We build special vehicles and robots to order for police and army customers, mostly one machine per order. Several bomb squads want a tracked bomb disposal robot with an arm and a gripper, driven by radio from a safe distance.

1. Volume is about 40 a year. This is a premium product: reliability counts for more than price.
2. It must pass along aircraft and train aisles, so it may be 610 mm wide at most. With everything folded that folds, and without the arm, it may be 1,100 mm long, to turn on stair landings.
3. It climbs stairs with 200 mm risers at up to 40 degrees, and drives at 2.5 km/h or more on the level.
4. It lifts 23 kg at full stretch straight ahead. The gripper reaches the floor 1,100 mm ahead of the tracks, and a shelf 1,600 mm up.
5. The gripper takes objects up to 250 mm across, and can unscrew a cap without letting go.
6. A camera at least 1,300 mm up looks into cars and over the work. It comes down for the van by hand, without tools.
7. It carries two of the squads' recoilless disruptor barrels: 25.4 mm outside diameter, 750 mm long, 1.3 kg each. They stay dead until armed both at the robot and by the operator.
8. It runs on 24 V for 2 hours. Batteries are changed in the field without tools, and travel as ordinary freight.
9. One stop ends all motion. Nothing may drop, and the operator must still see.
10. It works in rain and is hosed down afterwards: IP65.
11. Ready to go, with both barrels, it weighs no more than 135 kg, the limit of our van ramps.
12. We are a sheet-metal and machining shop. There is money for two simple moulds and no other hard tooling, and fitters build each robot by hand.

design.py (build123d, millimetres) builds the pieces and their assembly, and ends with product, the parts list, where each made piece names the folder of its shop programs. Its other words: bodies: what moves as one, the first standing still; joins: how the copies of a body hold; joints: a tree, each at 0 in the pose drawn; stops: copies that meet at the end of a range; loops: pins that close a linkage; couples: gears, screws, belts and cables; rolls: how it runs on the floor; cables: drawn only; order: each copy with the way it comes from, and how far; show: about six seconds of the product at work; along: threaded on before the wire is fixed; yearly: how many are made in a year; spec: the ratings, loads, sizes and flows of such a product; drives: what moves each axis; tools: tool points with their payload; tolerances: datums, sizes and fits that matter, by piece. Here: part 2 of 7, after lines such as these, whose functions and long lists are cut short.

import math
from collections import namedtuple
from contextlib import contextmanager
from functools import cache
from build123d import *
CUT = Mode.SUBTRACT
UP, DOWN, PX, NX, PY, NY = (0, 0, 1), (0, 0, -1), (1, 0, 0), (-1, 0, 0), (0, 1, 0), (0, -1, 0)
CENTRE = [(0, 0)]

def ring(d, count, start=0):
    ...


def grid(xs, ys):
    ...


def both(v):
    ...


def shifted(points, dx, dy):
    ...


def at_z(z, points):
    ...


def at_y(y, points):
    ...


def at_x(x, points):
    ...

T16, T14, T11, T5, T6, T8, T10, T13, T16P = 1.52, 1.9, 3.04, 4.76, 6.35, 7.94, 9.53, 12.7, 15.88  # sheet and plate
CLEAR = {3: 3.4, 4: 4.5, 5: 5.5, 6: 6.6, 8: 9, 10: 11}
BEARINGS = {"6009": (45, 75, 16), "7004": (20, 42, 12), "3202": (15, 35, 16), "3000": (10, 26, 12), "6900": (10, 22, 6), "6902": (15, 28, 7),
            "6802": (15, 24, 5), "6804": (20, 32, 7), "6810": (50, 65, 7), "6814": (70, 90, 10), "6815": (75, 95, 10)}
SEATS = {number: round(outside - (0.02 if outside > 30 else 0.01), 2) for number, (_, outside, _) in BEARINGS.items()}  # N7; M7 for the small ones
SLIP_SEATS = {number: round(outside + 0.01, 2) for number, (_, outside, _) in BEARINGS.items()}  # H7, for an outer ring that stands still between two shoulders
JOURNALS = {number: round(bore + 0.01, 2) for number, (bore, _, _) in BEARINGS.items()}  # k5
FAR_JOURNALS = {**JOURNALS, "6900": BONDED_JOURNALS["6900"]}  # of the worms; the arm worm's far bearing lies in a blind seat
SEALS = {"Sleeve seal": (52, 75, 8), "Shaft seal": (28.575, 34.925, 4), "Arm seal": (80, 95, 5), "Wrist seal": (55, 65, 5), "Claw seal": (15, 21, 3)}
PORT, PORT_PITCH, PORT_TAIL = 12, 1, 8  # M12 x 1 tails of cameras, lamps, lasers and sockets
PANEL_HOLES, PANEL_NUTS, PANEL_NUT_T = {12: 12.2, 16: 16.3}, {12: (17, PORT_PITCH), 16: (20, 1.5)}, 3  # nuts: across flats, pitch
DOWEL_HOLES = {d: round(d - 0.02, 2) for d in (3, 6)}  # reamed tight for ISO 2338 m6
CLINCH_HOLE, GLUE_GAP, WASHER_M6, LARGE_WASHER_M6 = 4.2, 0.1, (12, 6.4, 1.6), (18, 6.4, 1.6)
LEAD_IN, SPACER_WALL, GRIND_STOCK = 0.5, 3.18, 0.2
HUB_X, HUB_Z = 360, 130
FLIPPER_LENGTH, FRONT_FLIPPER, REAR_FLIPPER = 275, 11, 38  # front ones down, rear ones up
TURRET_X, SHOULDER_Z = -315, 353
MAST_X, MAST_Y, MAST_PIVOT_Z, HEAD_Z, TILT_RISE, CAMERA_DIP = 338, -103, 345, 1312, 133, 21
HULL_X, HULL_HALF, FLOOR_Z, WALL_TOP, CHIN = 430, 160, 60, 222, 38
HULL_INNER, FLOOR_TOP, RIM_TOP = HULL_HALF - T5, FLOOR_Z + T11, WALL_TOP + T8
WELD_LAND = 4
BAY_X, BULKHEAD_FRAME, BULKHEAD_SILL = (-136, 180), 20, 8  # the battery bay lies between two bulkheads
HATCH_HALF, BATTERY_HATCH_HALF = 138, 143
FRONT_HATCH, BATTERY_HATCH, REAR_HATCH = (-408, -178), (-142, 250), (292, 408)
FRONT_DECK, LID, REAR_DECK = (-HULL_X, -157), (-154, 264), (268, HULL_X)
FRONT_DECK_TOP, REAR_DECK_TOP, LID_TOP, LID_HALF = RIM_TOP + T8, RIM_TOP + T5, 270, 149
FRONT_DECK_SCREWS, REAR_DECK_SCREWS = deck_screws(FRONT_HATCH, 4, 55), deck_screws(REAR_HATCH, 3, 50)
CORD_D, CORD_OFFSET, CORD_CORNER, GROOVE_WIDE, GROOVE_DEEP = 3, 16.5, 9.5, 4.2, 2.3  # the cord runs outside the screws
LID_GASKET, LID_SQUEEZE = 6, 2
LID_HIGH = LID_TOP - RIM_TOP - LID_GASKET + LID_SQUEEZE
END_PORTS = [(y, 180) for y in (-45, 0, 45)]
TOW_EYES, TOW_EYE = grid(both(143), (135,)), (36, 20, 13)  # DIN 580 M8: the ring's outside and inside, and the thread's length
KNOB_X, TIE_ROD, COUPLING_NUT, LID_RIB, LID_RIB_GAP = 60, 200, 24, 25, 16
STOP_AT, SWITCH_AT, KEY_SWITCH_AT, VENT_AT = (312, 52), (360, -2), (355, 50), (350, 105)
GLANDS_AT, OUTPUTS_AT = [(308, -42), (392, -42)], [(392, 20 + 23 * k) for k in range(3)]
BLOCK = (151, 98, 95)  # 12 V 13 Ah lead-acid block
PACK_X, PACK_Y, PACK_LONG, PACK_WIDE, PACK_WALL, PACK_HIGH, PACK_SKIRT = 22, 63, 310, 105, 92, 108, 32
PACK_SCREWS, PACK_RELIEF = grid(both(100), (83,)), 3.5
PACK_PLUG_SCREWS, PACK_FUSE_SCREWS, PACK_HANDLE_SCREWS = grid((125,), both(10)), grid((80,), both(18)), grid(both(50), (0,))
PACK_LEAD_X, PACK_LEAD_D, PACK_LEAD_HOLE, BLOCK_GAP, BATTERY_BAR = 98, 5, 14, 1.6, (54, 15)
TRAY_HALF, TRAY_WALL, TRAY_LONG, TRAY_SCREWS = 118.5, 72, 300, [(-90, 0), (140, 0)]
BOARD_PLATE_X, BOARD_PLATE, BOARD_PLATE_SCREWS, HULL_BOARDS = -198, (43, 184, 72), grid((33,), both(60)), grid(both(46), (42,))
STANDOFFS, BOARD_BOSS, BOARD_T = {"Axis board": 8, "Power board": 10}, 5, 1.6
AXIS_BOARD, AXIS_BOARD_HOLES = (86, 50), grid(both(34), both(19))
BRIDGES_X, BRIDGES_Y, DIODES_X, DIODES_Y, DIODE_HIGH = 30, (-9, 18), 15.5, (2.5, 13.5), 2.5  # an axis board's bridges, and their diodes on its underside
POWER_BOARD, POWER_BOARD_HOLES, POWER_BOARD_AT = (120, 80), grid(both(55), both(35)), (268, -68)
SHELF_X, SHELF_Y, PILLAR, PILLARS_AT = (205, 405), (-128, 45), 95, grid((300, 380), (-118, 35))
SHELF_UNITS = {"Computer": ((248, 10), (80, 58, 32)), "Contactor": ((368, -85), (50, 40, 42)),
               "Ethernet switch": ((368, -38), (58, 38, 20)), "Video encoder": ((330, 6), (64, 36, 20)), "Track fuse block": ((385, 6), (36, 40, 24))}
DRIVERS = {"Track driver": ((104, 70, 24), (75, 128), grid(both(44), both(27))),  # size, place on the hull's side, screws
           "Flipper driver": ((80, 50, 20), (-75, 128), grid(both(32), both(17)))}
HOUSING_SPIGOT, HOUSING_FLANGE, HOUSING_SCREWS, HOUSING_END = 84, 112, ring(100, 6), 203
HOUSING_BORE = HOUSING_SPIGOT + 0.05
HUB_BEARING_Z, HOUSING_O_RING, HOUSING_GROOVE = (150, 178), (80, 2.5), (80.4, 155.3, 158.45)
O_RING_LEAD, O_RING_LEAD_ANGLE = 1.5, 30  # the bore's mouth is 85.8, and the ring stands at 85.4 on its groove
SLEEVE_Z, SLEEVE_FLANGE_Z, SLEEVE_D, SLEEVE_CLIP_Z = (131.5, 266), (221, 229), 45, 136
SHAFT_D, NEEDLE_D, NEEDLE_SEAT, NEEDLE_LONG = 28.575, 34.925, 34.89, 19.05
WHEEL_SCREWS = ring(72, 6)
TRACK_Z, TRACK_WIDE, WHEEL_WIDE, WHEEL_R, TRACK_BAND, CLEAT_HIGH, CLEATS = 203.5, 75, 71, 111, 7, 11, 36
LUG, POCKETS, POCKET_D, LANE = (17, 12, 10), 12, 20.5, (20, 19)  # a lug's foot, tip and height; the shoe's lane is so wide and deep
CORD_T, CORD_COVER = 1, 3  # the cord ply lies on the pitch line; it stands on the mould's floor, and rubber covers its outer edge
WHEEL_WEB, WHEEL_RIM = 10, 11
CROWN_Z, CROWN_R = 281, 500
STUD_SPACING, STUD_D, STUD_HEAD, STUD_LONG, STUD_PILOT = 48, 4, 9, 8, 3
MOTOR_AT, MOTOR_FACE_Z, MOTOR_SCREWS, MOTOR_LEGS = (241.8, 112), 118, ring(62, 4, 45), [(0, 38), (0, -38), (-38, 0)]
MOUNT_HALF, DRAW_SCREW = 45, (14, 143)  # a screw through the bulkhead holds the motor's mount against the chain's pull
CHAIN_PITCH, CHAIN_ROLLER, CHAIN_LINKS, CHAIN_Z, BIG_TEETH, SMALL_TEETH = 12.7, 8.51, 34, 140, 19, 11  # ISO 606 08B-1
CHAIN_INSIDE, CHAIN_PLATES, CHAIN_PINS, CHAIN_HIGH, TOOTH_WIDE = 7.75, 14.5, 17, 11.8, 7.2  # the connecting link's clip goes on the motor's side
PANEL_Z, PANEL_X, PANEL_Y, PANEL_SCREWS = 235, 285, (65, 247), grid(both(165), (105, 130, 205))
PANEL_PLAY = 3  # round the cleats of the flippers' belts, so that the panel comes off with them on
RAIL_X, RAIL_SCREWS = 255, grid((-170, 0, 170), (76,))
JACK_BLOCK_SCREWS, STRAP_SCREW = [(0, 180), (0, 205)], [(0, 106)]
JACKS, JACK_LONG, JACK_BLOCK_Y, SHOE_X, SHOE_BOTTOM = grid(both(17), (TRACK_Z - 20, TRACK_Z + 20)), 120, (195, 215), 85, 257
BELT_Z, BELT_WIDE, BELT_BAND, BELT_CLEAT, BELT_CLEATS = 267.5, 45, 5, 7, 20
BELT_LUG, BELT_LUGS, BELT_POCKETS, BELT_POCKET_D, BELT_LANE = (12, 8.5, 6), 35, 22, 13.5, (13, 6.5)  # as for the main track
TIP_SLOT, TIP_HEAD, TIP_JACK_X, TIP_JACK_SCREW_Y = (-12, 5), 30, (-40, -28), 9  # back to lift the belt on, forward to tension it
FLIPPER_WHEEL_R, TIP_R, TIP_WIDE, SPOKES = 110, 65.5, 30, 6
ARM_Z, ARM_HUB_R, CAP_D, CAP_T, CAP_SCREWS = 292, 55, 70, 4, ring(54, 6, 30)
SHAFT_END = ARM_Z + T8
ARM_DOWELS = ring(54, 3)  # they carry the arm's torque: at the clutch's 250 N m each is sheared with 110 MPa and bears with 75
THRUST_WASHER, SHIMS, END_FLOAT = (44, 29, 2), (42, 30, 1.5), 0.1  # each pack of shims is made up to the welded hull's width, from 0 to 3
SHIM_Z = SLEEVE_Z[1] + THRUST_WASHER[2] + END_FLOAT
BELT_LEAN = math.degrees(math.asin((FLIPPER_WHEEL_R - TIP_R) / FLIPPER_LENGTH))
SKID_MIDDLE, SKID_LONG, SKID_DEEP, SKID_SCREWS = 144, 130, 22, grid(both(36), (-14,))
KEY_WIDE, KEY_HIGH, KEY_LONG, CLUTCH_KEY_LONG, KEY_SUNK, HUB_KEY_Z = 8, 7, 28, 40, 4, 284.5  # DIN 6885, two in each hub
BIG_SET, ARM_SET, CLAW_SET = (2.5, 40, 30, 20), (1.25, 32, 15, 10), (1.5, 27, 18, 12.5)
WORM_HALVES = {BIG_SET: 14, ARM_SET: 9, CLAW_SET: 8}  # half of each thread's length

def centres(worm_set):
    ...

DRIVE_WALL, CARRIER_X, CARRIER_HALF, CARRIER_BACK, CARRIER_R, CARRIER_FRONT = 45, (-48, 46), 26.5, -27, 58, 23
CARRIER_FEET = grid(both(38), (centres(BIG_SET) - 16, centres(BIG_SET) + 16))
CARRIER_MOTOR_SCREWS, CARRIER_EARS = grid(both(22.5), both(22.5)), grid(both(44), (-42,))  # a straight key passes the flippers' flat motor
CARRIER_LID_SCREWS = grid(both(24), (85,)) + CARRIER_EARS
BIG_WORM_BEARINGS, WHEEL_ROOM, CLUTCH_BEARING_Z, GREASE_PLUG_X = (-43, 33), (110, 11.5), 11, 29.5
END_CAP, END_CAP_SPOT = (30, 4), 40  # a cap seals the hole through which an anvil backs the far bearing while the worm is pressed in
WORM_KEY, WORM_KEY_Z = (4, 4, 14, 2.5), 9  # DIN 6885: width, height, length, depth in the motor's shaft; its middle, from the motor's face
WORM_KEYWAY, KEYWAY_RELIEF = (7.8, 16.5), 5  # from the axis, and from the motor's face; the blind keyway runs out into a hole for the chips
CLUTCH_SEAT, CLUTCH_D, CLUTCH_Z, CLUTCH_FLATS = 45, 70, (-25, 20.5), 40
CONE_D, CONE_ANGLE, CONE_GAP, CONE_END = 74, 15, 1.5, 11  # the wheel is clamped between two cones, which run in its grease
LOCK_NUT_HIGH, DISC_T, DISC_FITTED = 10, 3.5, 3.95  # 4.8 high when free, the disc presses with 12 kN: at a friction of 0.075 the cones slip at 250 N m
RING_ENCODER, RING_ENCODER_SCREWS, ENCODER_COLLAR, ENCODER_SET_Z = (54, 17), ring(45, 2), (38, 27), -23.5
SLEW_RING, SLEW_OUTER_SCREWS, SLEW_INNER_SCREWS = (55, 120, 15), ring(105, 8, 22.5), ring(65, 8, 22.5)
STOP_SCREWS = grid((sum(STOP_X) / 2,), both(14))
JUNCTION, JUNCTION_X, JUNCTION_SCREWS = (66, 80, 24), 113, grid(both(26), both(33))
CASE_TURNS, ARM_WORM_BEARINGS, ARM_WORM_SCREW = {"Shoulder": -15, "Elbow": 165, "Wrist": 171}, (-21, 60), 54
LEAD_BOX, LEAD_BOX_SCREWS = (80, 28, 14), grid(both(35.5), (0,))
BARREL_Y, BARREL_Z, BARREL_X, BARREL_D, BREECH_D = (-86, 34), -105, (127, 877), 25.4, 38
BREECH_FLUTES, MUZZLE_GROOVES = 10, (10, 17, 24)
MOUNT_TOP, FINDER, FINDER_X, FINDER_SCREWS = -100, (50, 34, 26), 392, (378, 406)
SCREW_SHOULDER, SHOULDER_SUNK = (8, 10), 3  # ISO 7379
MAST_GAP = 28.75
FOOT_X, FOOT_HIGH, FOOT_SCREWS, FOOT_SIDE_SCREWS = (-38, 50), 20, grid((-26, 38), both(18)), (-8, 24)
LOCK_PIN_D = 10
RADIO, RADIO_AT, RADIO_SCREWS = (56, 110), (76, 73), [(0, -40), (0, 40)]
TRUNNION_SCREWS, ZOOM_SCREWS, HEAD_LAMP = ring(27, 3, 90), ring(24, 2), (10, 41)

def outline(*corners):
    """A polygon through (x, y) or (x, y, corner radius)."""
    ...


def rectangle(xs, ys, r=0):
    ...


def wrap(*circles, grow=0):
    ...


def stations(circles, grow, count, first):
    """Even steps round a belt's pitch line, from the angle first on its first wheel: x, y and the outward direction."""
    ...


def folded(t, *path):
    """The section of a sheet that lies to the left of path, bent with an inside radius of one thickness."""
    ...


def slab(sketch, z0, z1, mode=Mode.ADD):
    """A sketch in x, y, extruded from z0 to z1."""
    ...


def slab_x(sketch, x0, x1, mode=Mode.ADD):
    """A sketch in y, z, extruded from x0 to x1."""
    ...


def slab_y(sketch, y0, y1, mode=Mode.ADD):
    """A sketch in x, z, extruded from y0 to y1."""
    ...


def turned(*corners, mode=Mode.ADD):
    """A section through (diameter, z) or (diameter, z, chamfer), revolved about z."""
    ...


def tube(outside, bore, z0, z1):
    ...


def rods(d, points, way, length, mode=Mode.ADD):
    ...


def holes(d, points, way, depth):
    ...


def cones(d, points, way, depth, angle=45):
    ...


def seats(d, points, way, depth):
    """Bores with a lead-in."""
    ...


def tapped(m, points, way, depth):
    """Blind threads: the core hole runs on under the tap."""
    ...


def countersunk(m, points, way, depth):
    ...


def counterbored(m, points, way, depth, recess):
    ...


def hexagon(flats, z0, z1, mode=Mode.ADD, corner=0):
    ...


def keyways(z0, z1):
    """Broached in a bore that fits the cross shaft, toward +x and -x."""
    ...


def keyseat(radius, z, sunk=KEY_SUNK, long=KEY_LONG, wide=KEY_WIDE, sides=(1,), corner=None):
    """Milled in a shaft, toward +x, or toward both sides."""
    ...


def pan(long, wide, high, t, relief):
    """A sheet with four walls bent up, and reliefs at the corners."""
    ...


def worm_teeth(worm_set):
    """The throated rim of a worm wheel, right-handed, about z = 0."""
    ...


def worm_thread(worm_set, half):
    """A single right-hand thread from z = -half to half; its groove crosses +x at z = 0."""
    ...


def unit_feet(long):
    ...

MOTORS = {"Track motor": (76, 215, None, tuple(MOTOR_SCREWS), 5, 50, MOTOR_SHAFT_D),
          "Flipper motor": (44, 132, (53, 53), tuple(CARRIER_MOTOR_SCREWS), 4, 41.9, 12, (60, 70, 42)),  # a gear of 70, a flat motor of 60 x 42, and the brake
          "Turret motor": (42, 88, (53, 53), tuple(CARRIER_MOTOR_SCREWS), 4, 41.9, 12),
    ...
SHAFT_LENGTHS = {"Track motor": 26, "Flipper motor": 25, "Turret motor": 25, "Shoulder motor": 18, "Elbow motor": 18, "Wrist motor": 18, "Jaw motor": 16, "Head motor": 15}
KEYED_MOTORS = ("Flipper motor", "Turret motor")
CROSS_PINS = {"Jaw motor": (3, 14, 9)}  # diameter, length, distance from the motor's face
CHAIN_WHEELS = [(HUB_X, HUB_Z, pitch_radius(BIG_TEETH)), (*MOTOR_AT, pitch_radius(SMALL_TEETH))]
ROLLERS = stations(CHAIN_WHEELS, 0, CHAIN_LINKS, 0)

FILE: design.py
@cache
def make_chain():
    with BuildPart() as part:
        for z0, z1 in ((-CHAIN_PLATES / 2, -CHAIN_INSIDE / 2), (CHAIN_INSIDE / 2, CHAIN_PLATES / 2)):
            slab(wrap(*CHAIN_WHEELS, grow=CHAIN_HIGH / 2) - wrap(*CHAIN_WHEELS, grow=-CHAIN_HIGH / 2), CHAIN_Z + z0, CHAIN_Z + z1)
        for d, long in ((CHAIN_ROLLER, CHAIN_INSIDE), (4.45, CHAIN_PINS)):
            rods(d, [(x, y, CHAIN_Z - long / 2) for x, y, _ in ROLLERS], UP, long)
    return part.part


@cache
def make_disc_spring():
    """As fitted; its inner edge bears on the nut, its outer edge on the plate."""
    bore, cone = CLUTCH_SEAT + 0.2, DISC_FITTED - DISC_T
    with BuildPart() as part:
        turned((bore, 0), (bore + 2, 0), (CLUTCH_D, cone), (CLUTCH_D, DISC_FITTED), (CLUTCH_D - 2, DISC_FITTED), (bore, DISC_T))
    return part.part


@cache
def make_lock_nut():
    with BuildPart() as part:
        turned((CLUTCH_SEAT, 0), (65, 0, 1), (65, LOCK_NUT_HIGH, 1), (CLUTCH_SEAT, LOCK_NUT_HIGH))
        with PolarLocations(32.5, 4):
            Box(5, 6, 30, mode=CUT)
    return part.part


# ================================================================ other bought units
@cache
def make_battery_block():
    with BuildPart() as part:
        slab(rectangle(both(BLOCK[0] / 2), both(BLOCK[1] / 2), 4), 0, BLOCK[2])
        chamfer(part.edges().group_by(Axis.Z)[0], 1.5)
        with Locations(*at_z(BLOCK[2] + 2.5, grid((BLOCK[0] / 2 - 14,), both(30)))):
            Box(12, 6.3, 5)
    return part.part


@cache
def make_pack_plug():
    with BuildPart() as part:
        slab(rectangle((-20, 26), both(18), 2), 0, 16)
        with Locations((22, 0, 8)), GridLocations(0, 16, 1, 2):
            Box(8, 12, 10, mode=CUT)
        holes(3, at_z(0, shifted(PACK_PLUG_SCREWS, -PACK_PLUG_SCREWS[0][0], 0)), UP, 8)
    return part.part


@cache
def make_pack_fuse():
    with BuildPart() as part:
        slab(rectangle(both(10), both(26), 4), 0, 15)
        holes(3, at_z(0, shifted(PACK_FUSE_SCREWS, -PACK_FUSE_SCREWS[0][0], 0)), UP, 8)
    return part.part


@cache
def make_pack_handle():
    (x0, _), (x1, _) = PACK_HANDLE_SCREWS
    with BuildPart() as part:
        slab_y(outline((x0 - 5, 0), (x0 + 5, 0), (x0 + 5, 24, 6), (x1 - 5, 24, 6), (x1 - 5, 0), (x1 + 5, 0), (x1 + 5, 32, 12), (x0 - 5, 32, 12)), -6, 6)
        holes(4, at_z(0, PACK_HANDLE_SCREWS), UP, 9)
    return part.part


@cache
def make_rod():
    with BuildPart() as part:
        rods(8, at_z(0, CENTRE), DOWN, TIE_ROD)
    return part.part


@cache
def make_knob():
    with BuildPart() as part:
        turned((8, 0), (22, 0), (22, 5), (38, 7), (38, 17, 2), (0, 17), (0, 13), (8, 13))
        with PolarLocations(22, 8):
            Cylinder(5, 40, mode=CUT)
    return part.part


@cache
def make_thumb_screw():
    with BuildPart() as part:
        turned((0, -12), (6, -12, 0.6), (6, 0), (10, 0), (10, 4), (20, 4, 0.5), (20, 11, 1), (0, 11))
    return part.part


@cache
def make_stop_button():
    with BuildPart() as part:
        turned((0, -PORT_TAIL), (PORT, -PORT_TAIL, 0.5), (PORT, 0), (34, 0), (34, 30, 2), (18, 30), (18, 42), (40, 42), (40, 50), (28, 56), (0, 57))
    return part.part


@cache
def make_main_switch():
    with BuildPart() as part:
        turned((0, -PORT_TAIL), (16, -PORT_TAIL, 0.5), (16, 0), (46, 0), (46, 34, 3), (20, 34), (20, 48), (0, 48))
        slab_y(rectangle(both(22), (46, 70), 6), -4, 4)
    return part.part


@cache
def make_key_switch():
    with BuildPart() as part:
        turned((0, -PORT_TAIL), (16, -PORT_TAIL, 0.5), (16, 0), (24, 0), (24, 22, 2), (0, 22))
        slab_y(outline((-3, 22), (3, 22), (3, 26), (9, 28, 2), (9, 40, 4), (-9, 40, 4), (-9, 28, 2), (-3, 26)), -1.2, 1.2)
    return part.part


@cache
def make_lead_box():
    long, wide, high = LEAD_BOX
    with BuildPart() as part:
        slab(rectangle(both(long / 2), both(wide / 2), 4), 0, high)
        chamfer(part.edges().group_by(Axis.Z)[-1], 1.5)
        counterbored(3, at_z(high, LEAD_BOX_SCREWS), DOWN, high, 4)
    return part.part


@cache
def make_driver(name):
    (long, wide, high), _, feet = DRIVERS[name]
    with BuildPart() as part:
        slab(rectangle(both(long / 2), both(wide / 2), 4), -high, 0)
        holes(4, at_z(0, feet), DOWN, 8)
    return part.part


@cache
def make_junction_box():
    long, wide, high = JUNCTION
    with BuildPart() as part:
        slab(rectangle(both(long / 2), both(wide / 2), 7), 0, high)
        chamfer(part.edges().group_by(Axis.Z)[-1], 1.5)
        counterbored(4, at_z(high, JUNCTION_SCREWS), DOWN, high, 12)
    return part.part


@cache
def make_radio():
    with BuildPart() as part:
        slab(rectangle(both(RADIO[0] / 2), both(RADIO[1] / 2), 5), -MAST_GAP, MAST_GAP)
        with Locations((RADIO[0] / 2, 0, 0)), GridLocations(0, 10, 1, 9):
            Box(6, 5, 2 * MAST_GAP, mode=CUT)
        for side, way in ((1, DOWN), (-1, UP)):
            holes(5, at_z(side * MAST_GAP, RADIO_SCREWS), way, 9)
    return part.part


@cache
def make_aerial():
    with BuildPart() as part:
        spring = [(d, z + dz) for z in range(16, 64, 6) for d, dz in ((13, 0), (17, 1.5), (17, 4.5))]
        turned((0, -11), (10, -11, 0.6), (10, 0), (20, 0), (20, 15, 1), (13, 15), *spring, (13, 64), (26, 70), (26, 252, 2), (0, 252))
    return part.part


@cache
def make_lock_pin():
    end = MAST_GAP + T6
    with BuildPart() as part:
        turned((0, -end - 8), (LOCK_PIN_D - 0.05, -end - 8, 1.5), (LOCK_PIN_D - 0.05, end), (16, end), (16, end + 10, 1), (0, end + 10))
        with Locations((0, -11, end + 7)):
            Torus(14, 1.3)
    return part.part


@cache
def make_tow_eye():
    outside, inside, thread = TOW_EYE
    with BuildPart() as part:
        turned((0, -thread), (8, -thread, 0.8), (8, 0), (inside, 0), (inside, 3), (12, 7), (0, 7))
        with Locations(Plane.XZ.shift_origin((0, 0, outside / 2 + 0.5))):
            Torus((outside + inside) / 4, (outside - inside) / 4)
    return part.part


@cache
def make_barrel():
    """The outside of a bought tool, from its rear end along z."""
    long = BARREL_X[1] - BARREL_X[0]
    with BuildPart() as part:
        turned((0, 0), (BREECH_D, 0, 2), (BREECH_D, 55), (BREECH_D + 6, 57), (BREECH_D + 6, 92), (BREECH_D, 94), (34, 165), (BARREL_D, 178),
               (BARREL_D, long, 1.5), (16, long), (16, long - 25), (0, long - 25))
        holes(6, at_z(0, ring(BREECH_D + 3, BREECH_FLUTES)), UP, 40)
        for x in both(BREECH_D / 2 + 3):
            holes(8, [(x, 0, 75)], (-x, 0, 0), 4)  # for a hook spanner
        for z in MUZZLE_GROOVES:
            turned(*grid((BARREL_D,), (long - z, long - z + 3)), *grid((BARREL_D - 2,), (long - z + 3, long - z)), mode=CUT)
    return part.part


@cache
def make_rangefinder():
    long, high, wide = FINDER
    with BuildPart() as part:
        slab(rectangle(both(long / 2), (-high, 0), 3), 0, wide)
        holes(10, at_x(long / 2, [(-10, 17), (-24, 17)]), NX, 2)
        holes(CLEAR[4], at_y(0, [(x - FINDER_X, T10 / 2) for x in FINDER_SCREWS]), NY, high)
    return part.part


@cache
def make_shoulder_screw():
    d, long = SCREW_SHOULDER
    with BuildPart() as part:
        turned((0, -long - 11), (6, -long - 11, 0.6), (6, -long), (d - 0.03, -long), (d - 0.03, 0), (13, 0), (13, 5.5, 0.6), (0, 5.5))
        hexagon(4, 2, 6, CUT)
    return part.part


@cache
def make_zoom_block():
    with BuildPart() as part:
        slab(rectangle(both(21), both(21), 4), 0, 75)
        turned((0, 75), (36, 75), (36, 112), (30, 112), (28, 110), (0, 110))
        holes(3, at_z(0, ZOOM_SCREWS), UP, 8)
    return part.part


@cache
def make_stud():
    with BuildPart() as part:
        turned((0, -STUD_LONG), (STUD_D, -STUD_LONG, 0.5), (STUD_D, 0), (STUD_HEAD, 0), (STUD_HEAD, 0.9, 0.4), (0, 0.9))
    return part.part


def cord_line(hatch, grow=0):
    more = CORD_OFFSET + grow
    return rectangle((hatch[0] - more, hatch[1] + more), both(HATCH_HALF + more), CORD_CORNER + grow)


@cache
def make_deck_seal(hatch):
    """Round cord, as it lies in its groove before it is squeezed."""
    with BuildPart() as part:
        slab(cord_line(hatch, CORD_D / 2), -GROOVE_DEEP, CORD_D - GROOVE_DEEP)
        slab(cord_line(hatch, -CORD_D / 2), -GROOVE_DEEP, CORD_D, CUT)
        chamfer(part.edges().filter_by(Axis.Z, reverse=True), 0.85)
    return part.part


@cache
def make_window():
    with BuildPart() as part:
        rods(WINDOW_D, at_z(0, CENTRE), UP, WINDOW_T)
    return part.part


# ================================================================ hull
def hub_points(points):
    return [p for x in both(HUB_X) for p in shifted(points, x, HUB_Z)]


@cache
def make_hull_side():
    x, low = HULL_X + WELD_LAND, FLOOR_Z - WELD_LAND
    with BuildPart() as part:
        slab(outline((-x, WALL_TOP), (-x, low + CHIN + 2, 10), (CHIN + 2 - x, low, 10), (x - CHIN - 2, low, 10), (x, low + CHIN + 2, 10), (x, WALL_TOP)), HULL_INNER, HULL_HALF)
        holes(HOUSING_BORE, at_z(HULL_HALF, hub_points(CENTRE)), DOWN, T5)  # bored in line through both sides after welding
        cones(HOUSING_BORE + 2 * O_RING_LEAD * math.tan(math.radians(O_RING_LEAD_ANGLE)), at_z(HULL_HALF, hub_points(CENTRE)), DOWN, O_RING_LEAD, O_RING_LEAD_ANGLE)
        holes(5, at_z(HULL_HALF, hub_points(HOUSING_SCREWS) + RAIL_SCREWS), DOWN, T5)
        holes(CLEAR[6], at_z(HULL_HALF, PANEL_SCREWS + JACK_BLOCK_SCREWS), DOWN, T5)
        holes(CLEAR[6], at_z(HULL_HALF, shifted(CARRIER_FEET, -HUB_X, HUB_Z)), DOWN, T5)
        holes(CLEAR[4], at_z(HULL_HALF, [p for _, at, feet in DRIVERS.values() for p in shifted(feet, *at)]), DOWN, T5)
        with BuildSketch(Plane.XY.offset(HULL_INNER)), Locations(*shifted(MOTOR_LEGS, *MOTOR_AT)):
            SlotOverall(12, CLEAR[6])  # for the chain's tension
        extrude(amount=T5, mode=CUT)
    return part.part


@cache
def make_belly():
    with BuildPart() as part:
        slab_y(folded(T11, (-HULL_X, WALL_TOP), (-HULL_X, FLOOR_Z + CHIN), (CHIN - HULL_X, FLOOR_Z), (HULL_X - CHIN, FLOOR_Z), (HULL_X, FLOOR_Z + CHIN), (HULL_X, WALL_TOP)), *both(HULL_INNER))
        holes(CLEAR[5], at_z(FLOOR_Z, PILLARS_AT + shifted(TRAY_SCREWS, PACK_X, 0) + shifted(BOARD_PLATE_SCREWS, BOARD_PLATE_X, 0)), UP, T11)
        holes(CLEAR[8], [(KNOB_X, 0, FLOOR_Z)], UP, T11)
        holes(PANEL_HOLES[PORT], at_x(-HULL_X, END_PORTS), PX, T11)
        holes(PANEL_HOLES[PORT], at_x(HULL_X, END_PORTS), NX, T11)
        holes(CLEAR[8], at_x(-HULL_X, TOW_EYES), PX, T11)
    return part.part


@cache
def make_bulkhead():
    y, inner, sill = HULL_INNER, HULL_INNER - BULKHEAD_FRAME, FLOOR_TOP + BULKHEAD_SILL
    with BuildPart() as part:
        slab_x(outline((-y, FLOOR_TOP), (y, FLOOR_TOP), (y, WALL_TOP), (inner, WALL_TOP), (inner, sill, 20), (-inner, sill, 20), (-inner, WALL_TOP), (-y, WALL_TOP)), 0, T6)
        holes(CLEAR[6], at_x(0, grid(both(DRAW_SCREW[1]), (MOTOR_AT[1] + DRAW_SCREW[0],))), PX, T6)
    return part.part


@cache
def make_rim():
    with BuildPart() as part:
        slab(rectangle(both(HULL_X), both(HULL_HALF), 3), WALL_TOP, RIM_TOP)
        slab(rectangle(BATTERY_HATCH, both(BATTERY_HATCH_HALF), 6), WALL_TOP, RIM_TOP, CUT)
        for hatch in (FRONT_HATCH, REAR_HATCH):
            slab(rectangle(hatch, both(HATCH_HALF), 12), WALL_TOP, RIM_TOP, CUT)
            slab(cord_line(hatch, GROOVE_WIDE / 2) - cord_line(hatch, -GROOVE_WIDE / 2), RIM_TOP - GROOVE_DEEP, RIM_TOP, CUT)
        holes(5, at_z(RIM_TOP, FRONT_DECK_SCREWS + REAR_DECK_SCREWS), DOWN, T8)
    return part.part


@cache
def make_front_deck():
    with BuildPart() as part:
        slab(rectangle(FRONT_DECK, both(HULL_HALF), 5), RIM_TOP, FRONT_DECK_TOP)
        on_top = lambda points: at_z(FRONT_DECK_TOP, shifted(points, TURRET_X, 0))
        holes(84, on_top(CENTRE), DOWN, T8)
        holes(5, on_top(SLEW_OUTER_SCREWS), DOWN, T8)
        holes(6, on_top(STOP_SCREWS), DOWN, T8)
        countersunk(6, on_top(CARRIER_FEET), DOWN, T8)
        holes(CLEAR[5], at_z(FRONT_DECK_TOP, FRONT_DECK_SCREWS), DOWN, T8)
    return part.part


def mast_foot_screws():
    return shifted(FOOT_SCREWS, MAST_X, MAST_Y)


@cache
def make_rear_deck():
    with BuildPart() as part:
        slab(rectangle(REAR_DECK, both(HULL_HALF), 5), RIM_TOP, REAR_DECK_TOP)
        holes(CLEAR[5], at_z(RIM_TOP, REAR_DECK_SCREWS), UP, T5)
        holes(CLEAR[6], at_z(RIM_TOP, mast_foot_screws()), UP, T5)
        holes(PANEL_HOLES[PORT], at_z(RIM_TOP, [STOP_AT, VENT_AT] + OUTPUTS_AT), UP, T5)
        holes(PANEL_HOLES[16], at_z(RIM_TOP, [SWITCH_AT, KEY_SWITCH_AT] + GLANDS_AT), UP, T5)
    return part.part


@cache
def make_lid():
    """Open side up, as it leaves the brake."""
    with BuildPart() as part:
        pan(LID[1] - LID[0], 2 * LID_HALF, LID_HIGH, T14, T5)
        holes(CLEAR[8], [(KNOB_X - sum(LID) / 2, 0, 0)], UP, T14)
    return part.part


@cache
def make_lid_corner():
    """Welded into the gap between two walls."""
    with BuildPart() as part:
        slab(rectangle((0, LID_HIGH - 0.5), both(T5 / 2)), *both(T5 / 2))
    return part.part


@cache
def make_lid_rib():
    """Two of them carry the knob's pull to the side walls."""
    y, top = LID_HALF - T14 - 0.1, LID_TOP - T14
    with BuildPart() as part:
        slab_x(outline((-y, top - LID_RIB), (y, top - LID_RIB), (y, top - 3), (y - 3, top), (3 - y, top), (-y, top - 3)), *both(T11 / 2))
    return part.part


@cache
def make_lid_gasket():
    with BuildPart() as part:
        slab(rectangle((LID[0] - 2.5, LID[1] + 3.5), both(LID_HALF + 5), 4), 0, LID_GASKET)
        slab(rectangle((BATTERY_HATCH[0] - 2, BATTERY_HATCH[1] + 2), both(BATTERY_HATCH_HALF), 6), 0, LID_GASKET, CUT)
    return part.part


@cache
def make_battery_tray():
    with BuildPart() as part:
        slab_x(folded(T14, (-TRAY_HALF, TRAY_WALL), (-TRAY_HALF, 0), (TRAY_HALF, 0), (TRAY_HALF, TRAY_WALL)), *both(TRAY_LONG / 2))
        holes(CLEAR[5], at_z(0, TRAY_SCREWS), UP, T14)
        holes(CLEAR[8], [(KNOB_X - PACK_X, 0, 0)], UP, T14)
    return part.part


@cache
def make_board_plate():
    foot, wide, high = BOARD_PLATE
    with BuildPart() as part:
        slab_y(folded(T14, (0, high), (0, 0), (foot, 0)), *both(wide / 2))
        holes(CLEAR[5], at_z(0, BOARD_PLATE_SCREWS), UP, T14)
        holes(CLINCH_HOLE, at_x(0, [p for at in HULL_BOARDS for p in shifted(AXIS_BOARD_HOLES, *at)]), PX, T14)
    return part.part


@cache
def make_pack_case():
    with BuildPart() as part:
        pan(PACK_LONG, PACK_WIDE, PACK_WALL, T16, PACK_RELIEF)
        holes(CLINCH_HOLE, at_y(-PACK_WIDE, PACK_SCREWS), PY, 2 * PACK_WIDE)
    return part.part


COVER_WIDE = PACK_WIDE + 2 * T16 + 0.3


@cache
def make_pack_cover():
    """Open side up, as it leaves the brake."""
    with BuildPart() as part:
        pan(PACK_LONG + 2 * T16 + 0.6, COVER_WIDE, PACK_SKIRT, T16, PACK_RELIEF)
        holes(CLEAR[3], at_y(-PACK_WIDE, [(x, PACK_HIGH - z) for x, z in PACK_SCREWS]), PY, 2 * PACK_WIDE)
        holes(CLEAR[3], at_z(0, PACK_PLUG_SCREWS + PACK_FUSE_SCREWS), UP, T16)
        holes(CLEAR[4], at_z(0, PACK_HANDLE_SCREWS), UP, T16)
        holes(PACK_LEAD_HOLE, [(PACK_LEAD_X, 0, 0)], UP, T16)
    return part.part


@cache
def make_battery_bar():
    """A turn-button: with the wing nut slackened by one turn it swings into the gap between the packs, which then lift out."""
    long, wide = BATTERY_BAR
    with BuildPart() as part:
        slab(rectangle(both(wide / 2), both(long / 2), 5), 0, T10)
        holes(8.5, at_z(0, CENTRE), UP, T10)
    return part.part


@cache
def make_shelf():
    with BuildPart() as part:
        slab(rectangle(SHELF_X, SHELF_Y, 8), 0, T11)
        holes(CLEAR[5], at_z(0, PILLARS_AT), UP, T11)
        holes(CLINCH_HOLE, at_z(0, shifted(POWER_BOARD_HOLES, *POWER_BOARD_AT)), UP, T11)
        holes(CLEAR[4], at_z(0, [p for at, size in SHELF_UNITS.values() for p in shifted(unit_feet(size[0]), *at)]), UP, T11)
    return part.part

def bare_board(size, screws):
    with BuildPart() as part:
        slab(rectangle(both(size[0] / 2), both(size[1] / 2), 2), 0, BOARD_T)
        holes(3.2, at_z(0, screws), UP, BOARD_T)
    return part.part


@cache
def make_power_board():
    return bare_board(POWER_BOARD, POWER_BOARD_HOLES)


@cache
def make_axis_board():
    return bare_board(AXIS_BOARD, AXIS_BOARD_HOLES)


@cache
def make_gap_filler():
    """Leads the heat of the shoulder's and the elbow's bridges into the upper arm's wall. The board is screwed down while it is soft."""
    with BuildPart() as part:
        slab(rectangle(both(BRIDGES_X), BRIDGES_Y, 3), -BOARD_BOSS, 0)
        for side in both(1):
            slab(rectangle(sorted((side * DIODES_X, side * BRIDGES_X)), DIODES_Y), -DIODE_HIGH, 0, CUT)
    return part.part


# ================================================================ hubs and main tracks
@cache
def make_bearing_housing():
    seat, wide = SEATS["6009"], BEARINGS["6009"][2]
    (inner, outer), (root, z0, z1) = HUB_BEARING_Z, HOUSING_GROOVE
    groove = (HOUSING_SPIGOT, z0), (root, z0), (root, z1), (HOUSING_SPIGOT, z1)
    with BuildPart() as part:
        turned((seat, inner, 0.5), (HOUSING_SPIGOT, inner, 0.8), *groove, (HOUSING_SPIGOT, HULL_HALF), (HOUSING_FLANGE, HULL_HALF), (HOUSING_FLANGE, HULL_HALF + 7, 0.5),
               (HOUSING_SPIGOT, HULL_HALF + 7), (HOUSING_SPIGOT, HOUSING_END, 0.8), (seat, HOUSING_END, 0.8), (seat, outer), (seat - 6, outer), (seat - 6, inner + wide), (seat, inner + wide))
        holes(CLEAR[5], at_z(HULL_HALF, HOUSING_SCREWS), UP, 7)
    return part.part


NEEDLE_Z = SLEEVE_Z[1] - 4.5 - NEEDLE_LONG  # one in each sleeve, just inboard of the belt's middle plane: the cross shaft rests on two, and can't bind
SLEEVE_KEY, SLEEVE_KEY_SUNK, SLEEVE_KEY_CORNER = (14, 6, 14), 4.1, 3.2  # DIN 6885-3
SLEEVE_KEY_Z = (SLEEVE_CLIP_Z + HUB_BEARING_Z[0]) / 2


@cache
def make_wheel_sleeve():
    d, (z0, z1), shoulder, land = JOURNALS["6009"], SLEEVE_Z, HUB_BEARING_Z[1] + BEARINGS["6009"][2], SEALS["Sleeve seal"][0]
    with BuildPart() as part:
        turned((30, z0, 0.5), (d, z0, 0.8), (d, SLEEVE_CLIP_Z - 1.85), (42.5, SLEEVE_CLIP_Z - 1.85), (42.5, SLEEVE_CLIP_Z), (d, SLEEVE_CLIP_Z),  # DIN 471 groove
               (d, shoulder), (land, shoulder, 0.8), (land, SLEEVE_FLANGE_Z[0]), (88, SLEEVE_FLANGE_Z[0], 0.5), (88, SLEEVE_FLANGE_Z[1], 0.5), (d, SLEEVE_FLANGE_Z[1]), (d, z1, 0.8),
               (NEEDLE_SEAT, z1, 0.5), (NEEDLE_SEAT, NEEDLE_Z), (30, NEEDLE_Z))
        holes(6, at_z(SLEEVE_FLANGE_Z[0], WHEEL_SCREWS), UP, 8)
        keyseat(d / 2, SLEEVE_KEY_Z, SLEEVE_KEY_SUNK, SLEEVE_KEY[2] + 2 * SLEEVE_KEY_CORNER, SLEEVE_KEY[0], corner=SLEEVE_KEY_CORNER)
    return part.part


@cache
def make_sleeve_collar():
    with BuildPart() as part:
        turned((SLEEVE_D + 0.1, SLEEVE_CLIP_Z, 0.3), (53, SLEEVE_CLIP_Z, 0.5), (53, HUB_BEARING_Z[0], 0.5), (SLEEVE_D + 0.1, HUB_BEARING_Z[0], 0.3))
    return part.part


@cache
def make_motor_mount():
    top = MOTOR_FACE_Z + 7
    with BuildPart() as part:
        slab(rectangle(both(MOUNT_HALF), both(MOUNT_HALF), 22), MOTOR_FACE_Z, top)
        rods(13, at_z(top, MOTOR_LEGS[:2]), UP, HULL_INNER - top)
        slab(rectangle((-MOUNT_HALF, 13.5 - MOUNT_HALF), (-6.5, DRAW_SCREW[0] + 6.5), 2), top, HULL_INNER)
        holes(6, at_x(-MOUNT_HALF, [DRAW_SCREW]), PX, 13.5)
        holes(MOTORS["Track motor"][5] + 0.1, at_z(top, CENTRE), DOWN, 7)
        countersunk(5, at_z(top, MOTOR_SCREWS), DOWN, 7)
        tapped(6, at_z(HULL_INNER, MOTOR_LEGS), DOWN, 14)
    return part.part


WHEEL_FACE = TRACK_Z + WHEEL_WIDE / 2


def pockets(d, count, radius, z, depth):
    """Drilled through a wheel's rim, for the lugs."""
    for x, y in ring(2, count):
        holes(d, [(radius * x, radius * y, z)], (-x, -y, 0), depth)


@cache
def make_main_wheel():
    back, cup, bore = TRACK_Z - WHEEL_WIDE / 2, 2 * (WHEEL_R - WHEEL_RIM), SLEEVE_D + 0.1
    with BuildPart() as part:
        turned((cup, back, 1), (2 * WHEEL_R, back, 1), (2 * WHEEL_R, WHEEL_FACE, 1), (bore, WHEEL_FACE, 0.5), (bore, WHEEL_FACE - WHEEL_WEB, 0.5), (cup, WHEEL_FACE - WHEEL_WEB))
        holes(CLEAR[6], at_z(WHEEL_FACE, WHEEL_SCREWS), DOWN, WHEEL_WEB)
        holes(48, at_z(WHEEL_FACE, ring(144, 6, 30)), DOWN, WHEEL_WEB)
        pockets(POCKET_D, POCKETS, WHEEL_R, TRACK_Z, WHEEL_RIM + 2)
    return part.part


TRACK_WHEELS = [(0, CROWN_Z - CROWN_R, CROWN_R), (-HUB_X, HUB_Z, WHEEL_R), (HUB_X, HUB_Z, WHEEL_R)]
TRACK_STATIONS = stations(TRACK_WHEELS, TRACK_BAND / 2, CLEATS, 90)
STUD_SEATS = [Location((x, y, z), (0, 0, angle)) * Pos(TRACK_BAND / 2 + CLEAT_HIGH, 0, 0) * Rot(0, 90, 0) for x, y, angle in TRACK_STATIONS for z in both(STUD_SPACING / 2)]


def on_stations(found):
    return Locations(*[Location((x, y), angle) for x, y, angle in found])


def lugs(found, band, foot, tip, high):
    """Conical drive lugs on a belt's inside."""
    with on_stations(found), Locations(Plane((0.5 - band / 2, 0, 0), x_dir=UP, z_dir=NX)):
        Cone(foot / 2, tip / 2, high + 0.5, align=(Align.CENTER, Align.CENTER, Align.MIN))


def cord_ply(wheels, band, wide):
    with BuildPart() as part:
        slab(wrap(*wheels, grow=(band + CORD_T) / 2) - wrap(*wheels, grow=(band - CORD_T) / 2), -wide / 2, wide / 2 - CORD_COVER)
    return part.part


@cache
def make_track_cord():
    return cord_ply(TRACK_WHEELS, TRACK_BAND, TRACK_WIDE)


@cache
def uncut_track():
    """As moulded over its cord, about its middle plane."""
    top = TRACK_BAND / 2 + CLEAT_HIGH
    with BuildPart() as part:
        with BuildSketch():
            add(wrap(*TRACK_WHEELS, grow=TRACK_BAND))
            add(wrap(*TRACK_WHEELS), mode=CUT)
            with on_stations(TRACK_STATIONS):
                Polygon((0, -16), (top, -7), (top, 7), (0, 16), align=None)
        extrude(amount=TRACK_WIDE / 2, both=True)
        lugs(TRACK_STATIONS, TRACK_BAND, *LUG)
        add(make_track_cord(), mode=CUT)
    return part.part


@cache
def make_main_track():
    with BuildPart() as part:
        add(uncut_track())
        with Locations(*STUD_SEATS):
            Cylinder(STUD_PILOT / 2, 2 * STUD_LONG + 2, mode=CUT)
    return part.part


@cache
def make_side_panel():
    with BuildPart() as part:
        slab(rectangle(both(PANEL_X), PANEL_Y, 4), PANEL_Z, PANEL_Z + T11)
        holes(2 * (FLIPPER_WHEEL_R + BELT_BAND + BELT_CLEAT + PANEL_PLAY), at_z(PANEL_Z, hub_points(CENTRE)), UP, T11)
        holes(CLEAR[6], at_z(PANEL_Z, PANEL_SCREWS + JACK_BLOCK_SCREWS), UP, T11)
        holes(CLEAR[5], at_z(PANEL_Z, RAIL_SCREWS + STRAP_SCREW), UP, T11)
    return part.part


@cache
def make_panel_strap():
    with BuildPart() as part:
        slab(rectangle(both(16), (STRAP_SCREW[0][1] - 16, PANEL_Y[1] - 22), 5), 0, T11)
        holes(CLEAR[6], at_z(0, JACK_BLOCK_SCREWS), UP, T11)
        holes(CLEAR[5], at_z(0, STRAP_SCREW), UP, T11)
    return part.part


@cache
def make_panel_spacer():
    with BuildPart() as part:
        rods(T13, at_z(HULL_HALF, CENTRE), UP, PANEL_Z - HULL_HALF)
        tapped(6, at_z(HULL_HALF, CENTRE), UP, 16)
        tapped(6, at_z(PANEL_Z, CENTRE), DOWN, 16)
    return part.part


@cache
def make_slide_rail():
    low, bar, ear = HUB_Z - WHEEL_R, HUB_Z - WHEEL_R + 24, RAIL_SCREWS[0][1] + 13
    ears = [c for x, _ in RAIL_SCREWS[::-1] for c in ((x + 26, bar, 12), (x + 12, ear, 9), (x - 12, ear, 9), (x - 26, bar, 12))]
    with BuildPart() as part:
        slab(outline((-RAIL_X, low + 10, 4), (40 - RAIL_X, low, 40), (RAIL_X - 40, low, 40), (RAIL_X, low + 10, 4), (RAIL_X, bar, 4), *ears, (-RAIL_X, bar, 4)), 0, T16P)
        countersunk(5, at_z(T16P, RAIL_SCREWS), DOWN, T16P)
    return part.part


@cache
def make_jack_block():
    (y0, y1), foot = JACK_BLOCK_Y, JACK_BLOCK_SCREWS[0][1] - 8
    with BuildPart() as part:
        slab(outline((-7, foot), (7, foot), (7, y0), (26, y0), (26, y1), (-26, y1), (-26, y0), (-7, y0)), HULL_HALF, PANEL_Z)
        tapped(6, at_z(HULL_HALF, JACK_BLOCK_SCREWS), UP, 14)
        tapped(6, at_z(PANEL_Z, JACK_BLOCK_SCREWS), DOWN, 14)
        holes(8, at_y(y0, JACKS), PY, y1 - y0)
    return part.part


@cache
def make_tension_shoe():
    with BuildPart() as part:
        with BuildSketch(Plane.XY.offset(TRACK_Z)):
            add(rectangle(both(SHOE_X), (SHOE_BOTTOM, CROWN_Z + 5), 3))
            with Locations(TRACK_WHEELS[0][:2]):
                Circle(CROWN_R, mode=Mode.INTERSECT)
        extrude(amount=30, both=True)
        slab(rectangle(both(SHOE_X), (CROWN_Z - LANE[1], CROWN_Z + 1)), TRACK_Z - LANE[0] / 2, TRACK_Z + LANE[0] / 2, CUT)  # the lugs' lane
        holes(8.1, at_y(SHOE_BOTTOM, JACKS), PY, 10)
    return part.part


# ================================================================ flippers
FLIPPER_WHEELS = [(0, 0, FLIPPER_WHEEL_R), (FLIPPER_LENGTH, 0, TIP_R)]
LANE_Z = (BELT_Z - BELT_LANE[0] / 2, BELT_Z + BELT_LANE[0] / 2)


def windows(r0, r1, spoke, corner):
    with BuildSketch() as sketch:
        Circle(r1)
        Circle(r0, mode=CUT)
        with PolarLocations(r1 / 2, SPOKES):
            Rectangle(r1 + 2, spoke, mode=CUT)
        fillet(sketch.vertices(), corner)
    return sketch.sketch


FLIPPER_WEB_Z = BELT_Z - BELT_WIDE / 2 + WHEEL_WEB


@cache
def make_flipper_wheel():
    r, z0, z1, bore = FLIPPER_WHEEL_R, BELT_Z - BELT_WIDE / 2, BELT_Z + BELT_WIDE / 2, SLEEVE_D + 0.1
    with BuildPart() as part:
        turned((bore, WHEEL_FACE, 0.5), (90, WHEEL_FACE), (90, z0), (2 * r, z0, 1), (2 * r, z1, 1), (2 * r - 18, z1, 1), (2 * r - 18, FLIPPER_WEB_Z), (bore, FLIPPER_WEB_Z))
        holes(CLEAR[6], at_z(FLIPPER_WEB_Z, WHEEL_SCREWS), DOWN, FLIPPER_WEB_Z - WHEEL_FACE)
        slab(windows(54, 95, 20, 9), z0, FLIPPER_WEB_Z, CUT)
        pockets(BELT_POCKET_D, BELT_POCKETS, r, BELT_Z, 10)
    return part.part


@cache
def make_clamp_ring():
    with BuildPart() as part:
        tube(90, SLEEVE_D + 1, 0, T11)
        holes(CLEAR[6], at_z(0, WHEEL_SCREWS), UP, T11)
    return part.part


TIP_BEARING_Z = (BELT_Z - 8, BELT_Z + 8)


@cache
def make_tip_wheel():
    z0, z1, (b0, b1), seat = BELT_Z - TIP_WIDE / 2, BELT_Z + TIP_WIDE / 2, TIP_BEARING_Z, SEATS["3202"]
    root = 2 * (TIP_R - BELT_LANE[1])
    lane = (2 * TIP_R, LANE_Z[0]), (root, LANE_Z[0]), (root, LANE_Z[1]), (2 * TIP_R, LANE_Z[1])
    with BuildPart() as part:
        turned((30, z0), (2 * TIP_R, z0, 0.5), *lane, (2 * TIP_R, z1, 0.5), (seat, z1, 0.5), (seat, b1 + 1.6), (37, b1 + 1.6), (37, b1), (seat, b1), (seat, b0), (30, b0))  # DIN 472 groove
        slab(windows(24, 56, 5, 4.2), z0, z1, CUT)
    return part.part


@cache
def make_tip_axle():
    (b0, b1), d = TIP_BEARING_Z, JOURNALS["3202"]
    with BuildPart() as part:
        turned((0, b0 - 4), (d, b0 - 4, 0.8), (d, b0 - 1.1), (14.3, b0 - 1.1), (14.3, b0), (d, b0), (d, b1), (20.5, b1), (20.5, ARM_Z - 7), (TIP_HEAD, ARM_Z - 7, 0.5), (TIP_HEAD, ARM_Z, 0.5), (0, ARM_Z))  # DIN 471 groove
        tapped(8, at_z(ARM_Z, CENTRE), DOWN, 16)
    return part.part


@cache
def make_belt_cord():
    return cord_ply(FLIPPER_WHEELS, BELT_BAND, BELT_WIDE)


@cache
def make_flipper_belt():
    """As moulded over its cord, about its middle plane."""
    top = BELT_BAND / 2 + BELT_CLEAT
    with BuildPart() as part:
        with BuildSketch():
            add(wrap(*FLIPPER_WHEELS, grow=BELT_BAND))
            add(wrap(*FLIPPER_WHEELS), mode=CUT)
            with on_stations(stations(FLIPPER_WHEELS, BELT_BAND / 2, BELT_CLEATS, 180)):
                Polygon((0, -7), (top, -3), (top, 3), (0, 7), align=None)
        extrude(amount=BELT_WIDE / 2, both=True)
        lugs(stations(FLIPPER_WHEELS, BELT_BAND / 2, BELT_LUGS, 180), BELT_BAND, *BELT_LUG)
        add(make_belt_cord(), mode=CUT)
    return part.part


SKID_PLACE = Rot(0, 0, -BELT_LEAN) * Pos(SKID_MIDDLE, FLIPPER_WHEEL_R)
SKID_Z = ARM_Z - 42
TIP_JACK_SCREWS = grid((sum(TIP_JACK_X) / 2,), both(TIP_JACK_SCREW_Y))


@cache
def make_flipper_arm():
    with BuildPart() as part:
        slab(wrap((0, 0, ARM_HUB_R), (140, -50, -60), (FLIPPER_LENGTH + 2, 19, 40), (105, 30, 60)), *both(T8 / 2))
        holes(42.3, at_z(T8 / 2, CENTRE), DOWN, T8)
        holes(CLEAR[5], at_z(T8 / 2, CAP_SCREWS), DOWN, T8)
        holes(6.03, at_z(T8 / 2, ARM_DOWELS), DOWN, T8)
        holes(5, [(SKID_PLACE * Pos(x, y, T8 / 2)).position for x, y in SKID_SCREWS], DOWN, T8)
        holes(4, at_z(T8 / 2, shifted(TIP_JACK_SCREWS, FLIPPER_LENGTH, 0)), DOWN, T8)
        with BuildSketch(), Locations((FLIPPER_LENGTH + sum(TIP_SLOT) / 2, 0)):
            SlotCenterToCenter(TIP_SLOT[1] - TIP_SLOT[0], 8.5)
        extrude(amount=T8, both=True, mode=CUT)
    return part.part


@cache
def make_tip_jack():
    """About the tip's axle. Its screw pushes the axle along the slot, and keeps it there."""
    with BuildPart() as part:
        slab(rectangle(TIP_JACK_X, both(TIP_JACK_SCREW_Y + 5.5), 2), ARM_Z - T8, ARM_Z)
        countersunk(4, at_z(ARM_Z - T8, TIP_JACK_SCREWS), UP, T8)
        holes(5, [(TIP_JACK_X[0], 0, ARM_Z - T8 / 2)], PX, TIP_JACK_X[1] - TIP_JACK_X[0])
    return part.part


@cache
def make_flipper_skid():
    x = SKID_LONG / 2
    with BuildPart() as part:
        slab(outline((-x, -SKID_DEEP, 3), (x, -SKID_DEEP, 3), (x, 0, 8), (-x, 0, 8)), SKID_Z, ARM_Z)
        slab(rectangle(both(x), (-BELT_LANE[1], 0)), *LANE_Z, CUT)
        countersunk(5, at_z(SKID_Z, SKID_SCREWS), UP, ARM_Z - SKID_Z)
    return part.part


@cache
def make_flipper_hub():
    """Its spigot stays short of the cap, which so clamps the arm."""
    z0, z1, bore = SHIM_Z + SHIMS[2], SHAFT_END - 0.5, SHAFT_D + 0.03
    with BuildPart() as part:
        turned((bore, z0, 0.5), (44, z0, 0.5), (44, ARM_Z - 9), (68, ARM_Z - 9, 0.5), (68, ARM_Z), (42, ARM_Z), (42, z1, 0.5), (bore, z1, 0.5))
        holes(5, at_z(ARM_Z, CAP_SCREWS), DOWN, 9)
        holes(DOWEL_HOLES[6], at_z(ARM_Z, ARM_DOWELS), DOWN, 9)
        keyways(z0, z1)
    return part.part


@cache
def make_hub_cap():
    with BuildPart() as part:
        turned((0, 0), (CAP_D, 0), (CAP_D, CAP_T, 1.5), (0, CAP_T))
        countersunk(5, at_z(CAP_T, CAP_SCREWS + CENTRE), DOWN, CAP_T)
    return part.part


DRIVE_Z = HULL_INNER - DRIVE_WALL
CLUTCH_KEY_Z = sum(CLUTCH_Z) / 2
SHAFT_KEYS = [(-HUB_KEY_Z, KEY_LONG), (DRIVE_Z + CLUTCH_KEY_Z, CLUTCH_KEY_LONG), (HUB_KEY_Z, KEY_LONG)]


@cache
def make_cross_shaft():
    with BuildPart() as part:
        turned((0, -SHAFT_END), (SHAFT_D, -SHAFT_END, LEAD_IN), (SHAFT_D, SHAFT_END, LEAD_IN), (0, SHAFT_END))
        tapped(5, at_z(SHAFT_END, CENTRE), DOWN, 14)
        tapped(5, at_z(-SHAFT_END, CENTRE), UP, 14)
        for z, long in SHAFT_KEYS:
            keyseat(SHAFT_D / 2, z, long=long, sides=both(1))
    return part.part


# ================================================================ worm drives of flippers and turret
def worm_piece(worm_set, bearing, bearings, motor_z, motor, stock=0, broached=True):
    """The thread between its journals, which keep stock for grinding; the motor's shaft enters at +z. A gear motor's is keyed or pinned; a bare motor's takes a set screw."""
    (module, _, d, _), half = worm_set, WORM_HALVES[worm_set]
    bore, outside, wide = BEARINGS[bearing]
    neck, collar, journal, (z0, z1) = d - 2.5 * module - 0.4, bore + (outside - bore) // 3, JOURNALS[bearing] + stock, bearings
    far, leading = FAR_JOURNALS[bearing] + stock, min(collar, d - 2 * module - 0.3)  # they pass the wheel's throat
    with BuildPart() as part:
        worm_thread(worm_set, half)
        turned((0, z0), (far, z0, 0.5), (far, z0 + wide), (leading, z0 + wide), (leading, z0 + wide + 1), (neck, z0 + wide + 1), (neck, -half), (0, -half))
        rear = [(collar, z1), (journal, z1), (journal, z1 + wide, 0.5), (0, z1 + wide)] if z1 else [(14, motor_z - 3, 0.5), (0, motor_z - 3)]
        turned((0, half), (neck, half), (neck, half + 1.5 * math.pi * module), (rear[0][0], half + 1.5 * math.pi * module), *rear)
        holes(MOTORS[motor][6], at_z(motor_z, CENTRE), DOWN, SHAFT_LENGTHS[motor] + 1)
        if motor in KEYED_MOTORS:
            reach, long = WORM_KEYWAY
            holes(KEYWAY_RELIEF, [(0, 0, motor_z - long)], PX, outside)
            if broached:
                slab(rectangle((0, reach), both(WORM_KEY[0] / 2)), motor_z - long, motor_z, CUT)
        elif motor in CROSS_PINS:
            pin, _, z = CROSS_PINS[motor]
            holes(DOWEL_HOLES[pin], [(-outside, 0, motor_z - z)], PX, 2 * outside)
        else:
            holes(4, [(0, 0, ARM_WORM_SCREW)], PY, outside)
        if not z1:
            tapped(6, at_z(z0, CENTRE), UP, 11)
    return part.part


@cache
def make_drive_worm(stock=0, broached=True):
    return worm_piece(BIG_SET, "7004", BIG_WORM_BEARINGS, CARRIER_X[1], "Flipper motor", stock, broached)


def cone(z):
    """The clutch's diameter at a distance from the wheel's middle."""
    return CONE_D - 2 * (BIG_SET[3] / 2 - z) * math.tan(math.radians(CONE_ANGLE))


@cache
def make_drive_wheel():
    half = BIG_SET[3] / 2
    with BuildPart() as part:
        worm_teeth(BIG_SET)
        turned((0, -half), (CONE_D, -half), (cone(0), 0), (CONE_D, half), (0, half), mode=CUT)
    return part.part


CLUTCH_THREAD_END, FLATS_END = -13, 0


@cache
def make_clutch_hub():
    (z0, z1), d, bore, journal = CLUTCH_Z, CLUTCH_SEAT, SHAFT_D + 0.03, JOURNALS["6814"]
    with BuildPart() as part:
        turned((bore, z0, 0.5), (d, z0, 1.2), (d, CLUTCH_THREAD_END), (d - 2.4, CLUTCH_THREAD_END), (d - 2.4, CLUTCH_THREAD_END + 3), (d, CLUTCH_THREAD_END + 3), (d, CONE_GAP),
               (cone(CONE_GAP), CONE_GAP), (cone(CONE_END), CONE_END), (journal, CONE_END), (journal, z1, 0.8), (bore, z1, 1))
        for side in both(1):
            slab(rectangle(both(d), (side * CLUTCH_FLATS / 2, side * d)), z0, FLATS_END, CUT)
        keyways(z0, z1)
    return part.part


@cache
def make_pressure_plate():
    """The loose cone. It slides on the hub's flats, and so carries half the torque."""
    with BuildPart() as part:
        with BuildSketch() as opening:
            Circle(CLUTCH_SEAT / 2 + 0.05)
            Rectangle(CLUTCH_D, CLUTCH_FLATS + 0.1, mode=Mode.INTERSECT)
        turned((0, -CONE_END), (cone(CONE_END), -CONE_END), (cone(CONE_GAP), -CONE_GAP), (0, -CONE_GAP))
        slab(opening.sketch, -CONE_END, 0, CUT)
    return part.part


def carrier_outline():
    (x0, x1), top, blend, (left, right) = CARRIER_X, centres(BIG_SET) + CARRIER_HALF, 6.5, CARRIER_EARS
    y, disc = math.sqrt((CARRIER_R + blend) ** 2 - (x1 + blend) ** 2) + 0.1, (0, 0, CARRIER_R)
    return wrap((x1 - 1, top - 1, 1), (x0 + 1, top - 1, 1), disc, (*left, 5), disc, (*right, 5), disc, (x1 + blend, y, -blend))


@cache
def make_worm_carrier():
    """A closed gear case, packed with grease. The wheel's bearing and the worm's bore are in one piece, which sets their distance."""
    (x0, x1), a, seat = CARRIER_X, centres(BIG_SET), SLIP_SEATS["7004"]
    with BuildPart() as part:
        slab(carrier_outline(), CARRIER_BACK, CARRIER_FRONT)
        for feet in ((x0, -30), (30, x1)):
            slab(rectangle(feet, (a - CARRIER_HALF, a + CARRIER_HALF), 1), CARRIER_FRONT, DRIVE_WALL)
        slab(rectangle((x0, x1), (a - CARRIER_HALF, a + CARRIER_HALF), 1), CARRIER_FRONT, CARRIER_FRONT + 2)
        holes(WHEEL_ROOM[0], at_z(CARRIER_BACK, CENTRE), UP, WHEEL_ROOM[1] - CARRIER_BACK)
        seats(SEATS["6814"], at_z(WHEEL_ROOM[1], CENTRE), UP, CLUTCH_BEARING_Z + BEARINGS["6814"][2] - WHEEL_ROOM[1])
        holes(82, at_z(CARRIER_FRONT + 2, CENTRE), DOWN, 5)
        seats(seat, [(x1, a, 0)], NX, x1 - BIG_WORM_BEARINGS[0])
        holes(32, [(BIG_WORM_BEARINGS[0], a, 0)], NX, 1)
        holes(END_CAP_SPOT, [(x0, a, 0)], NX, CARRIER_R + x0)
        seats(END_CAP[0], [(x0, a, 0)], PX, END_CAP[1])
        holes(6, [(GREASE_PLUG_X, a + CARRIER_HALF, 0)], NY, CARRIER_HALF)
        tapped(6, at_z(DRIVE_WALL, CARRIER_FEET), DOWN, 14)
        tapped(4, at_x(x1, shifted(CARRIER_MOTOR_SCREWS, a, 0)), NX, 14)
        tapped(4, at_z(CARRIER_BACK, CARRIER_LID_SCREWS), UP, 10)
    return part.part


@cache
def make_carrier_lid():
    """It closes the gear case, and carries the ring encoder."""
    with BuildPart() as part:
        slab(carrier_outline(), 0, T5)
        holes(36, at_z(0, CENTRE), UP, T5)
        holes(3, at_z(0, RING_ENCODER_SCREWS), UP, T5)
        holes(CLEAR[4], at_z(0, CARRIER_LID_SCREWS), UP, T5)
    return part.part


# ================================================================ turret
TURRET_WHEEL_Z = RIM_TOP - DRIVE_WALL
SPINDLE_BOTTOM, SPINDLE_FLOOR, SPINDLE_BORE, SPINDLE_MOUTH = TURRET_WHEEL_Z - 60, TURRET_WHEEL_Z + 34, 16, 36
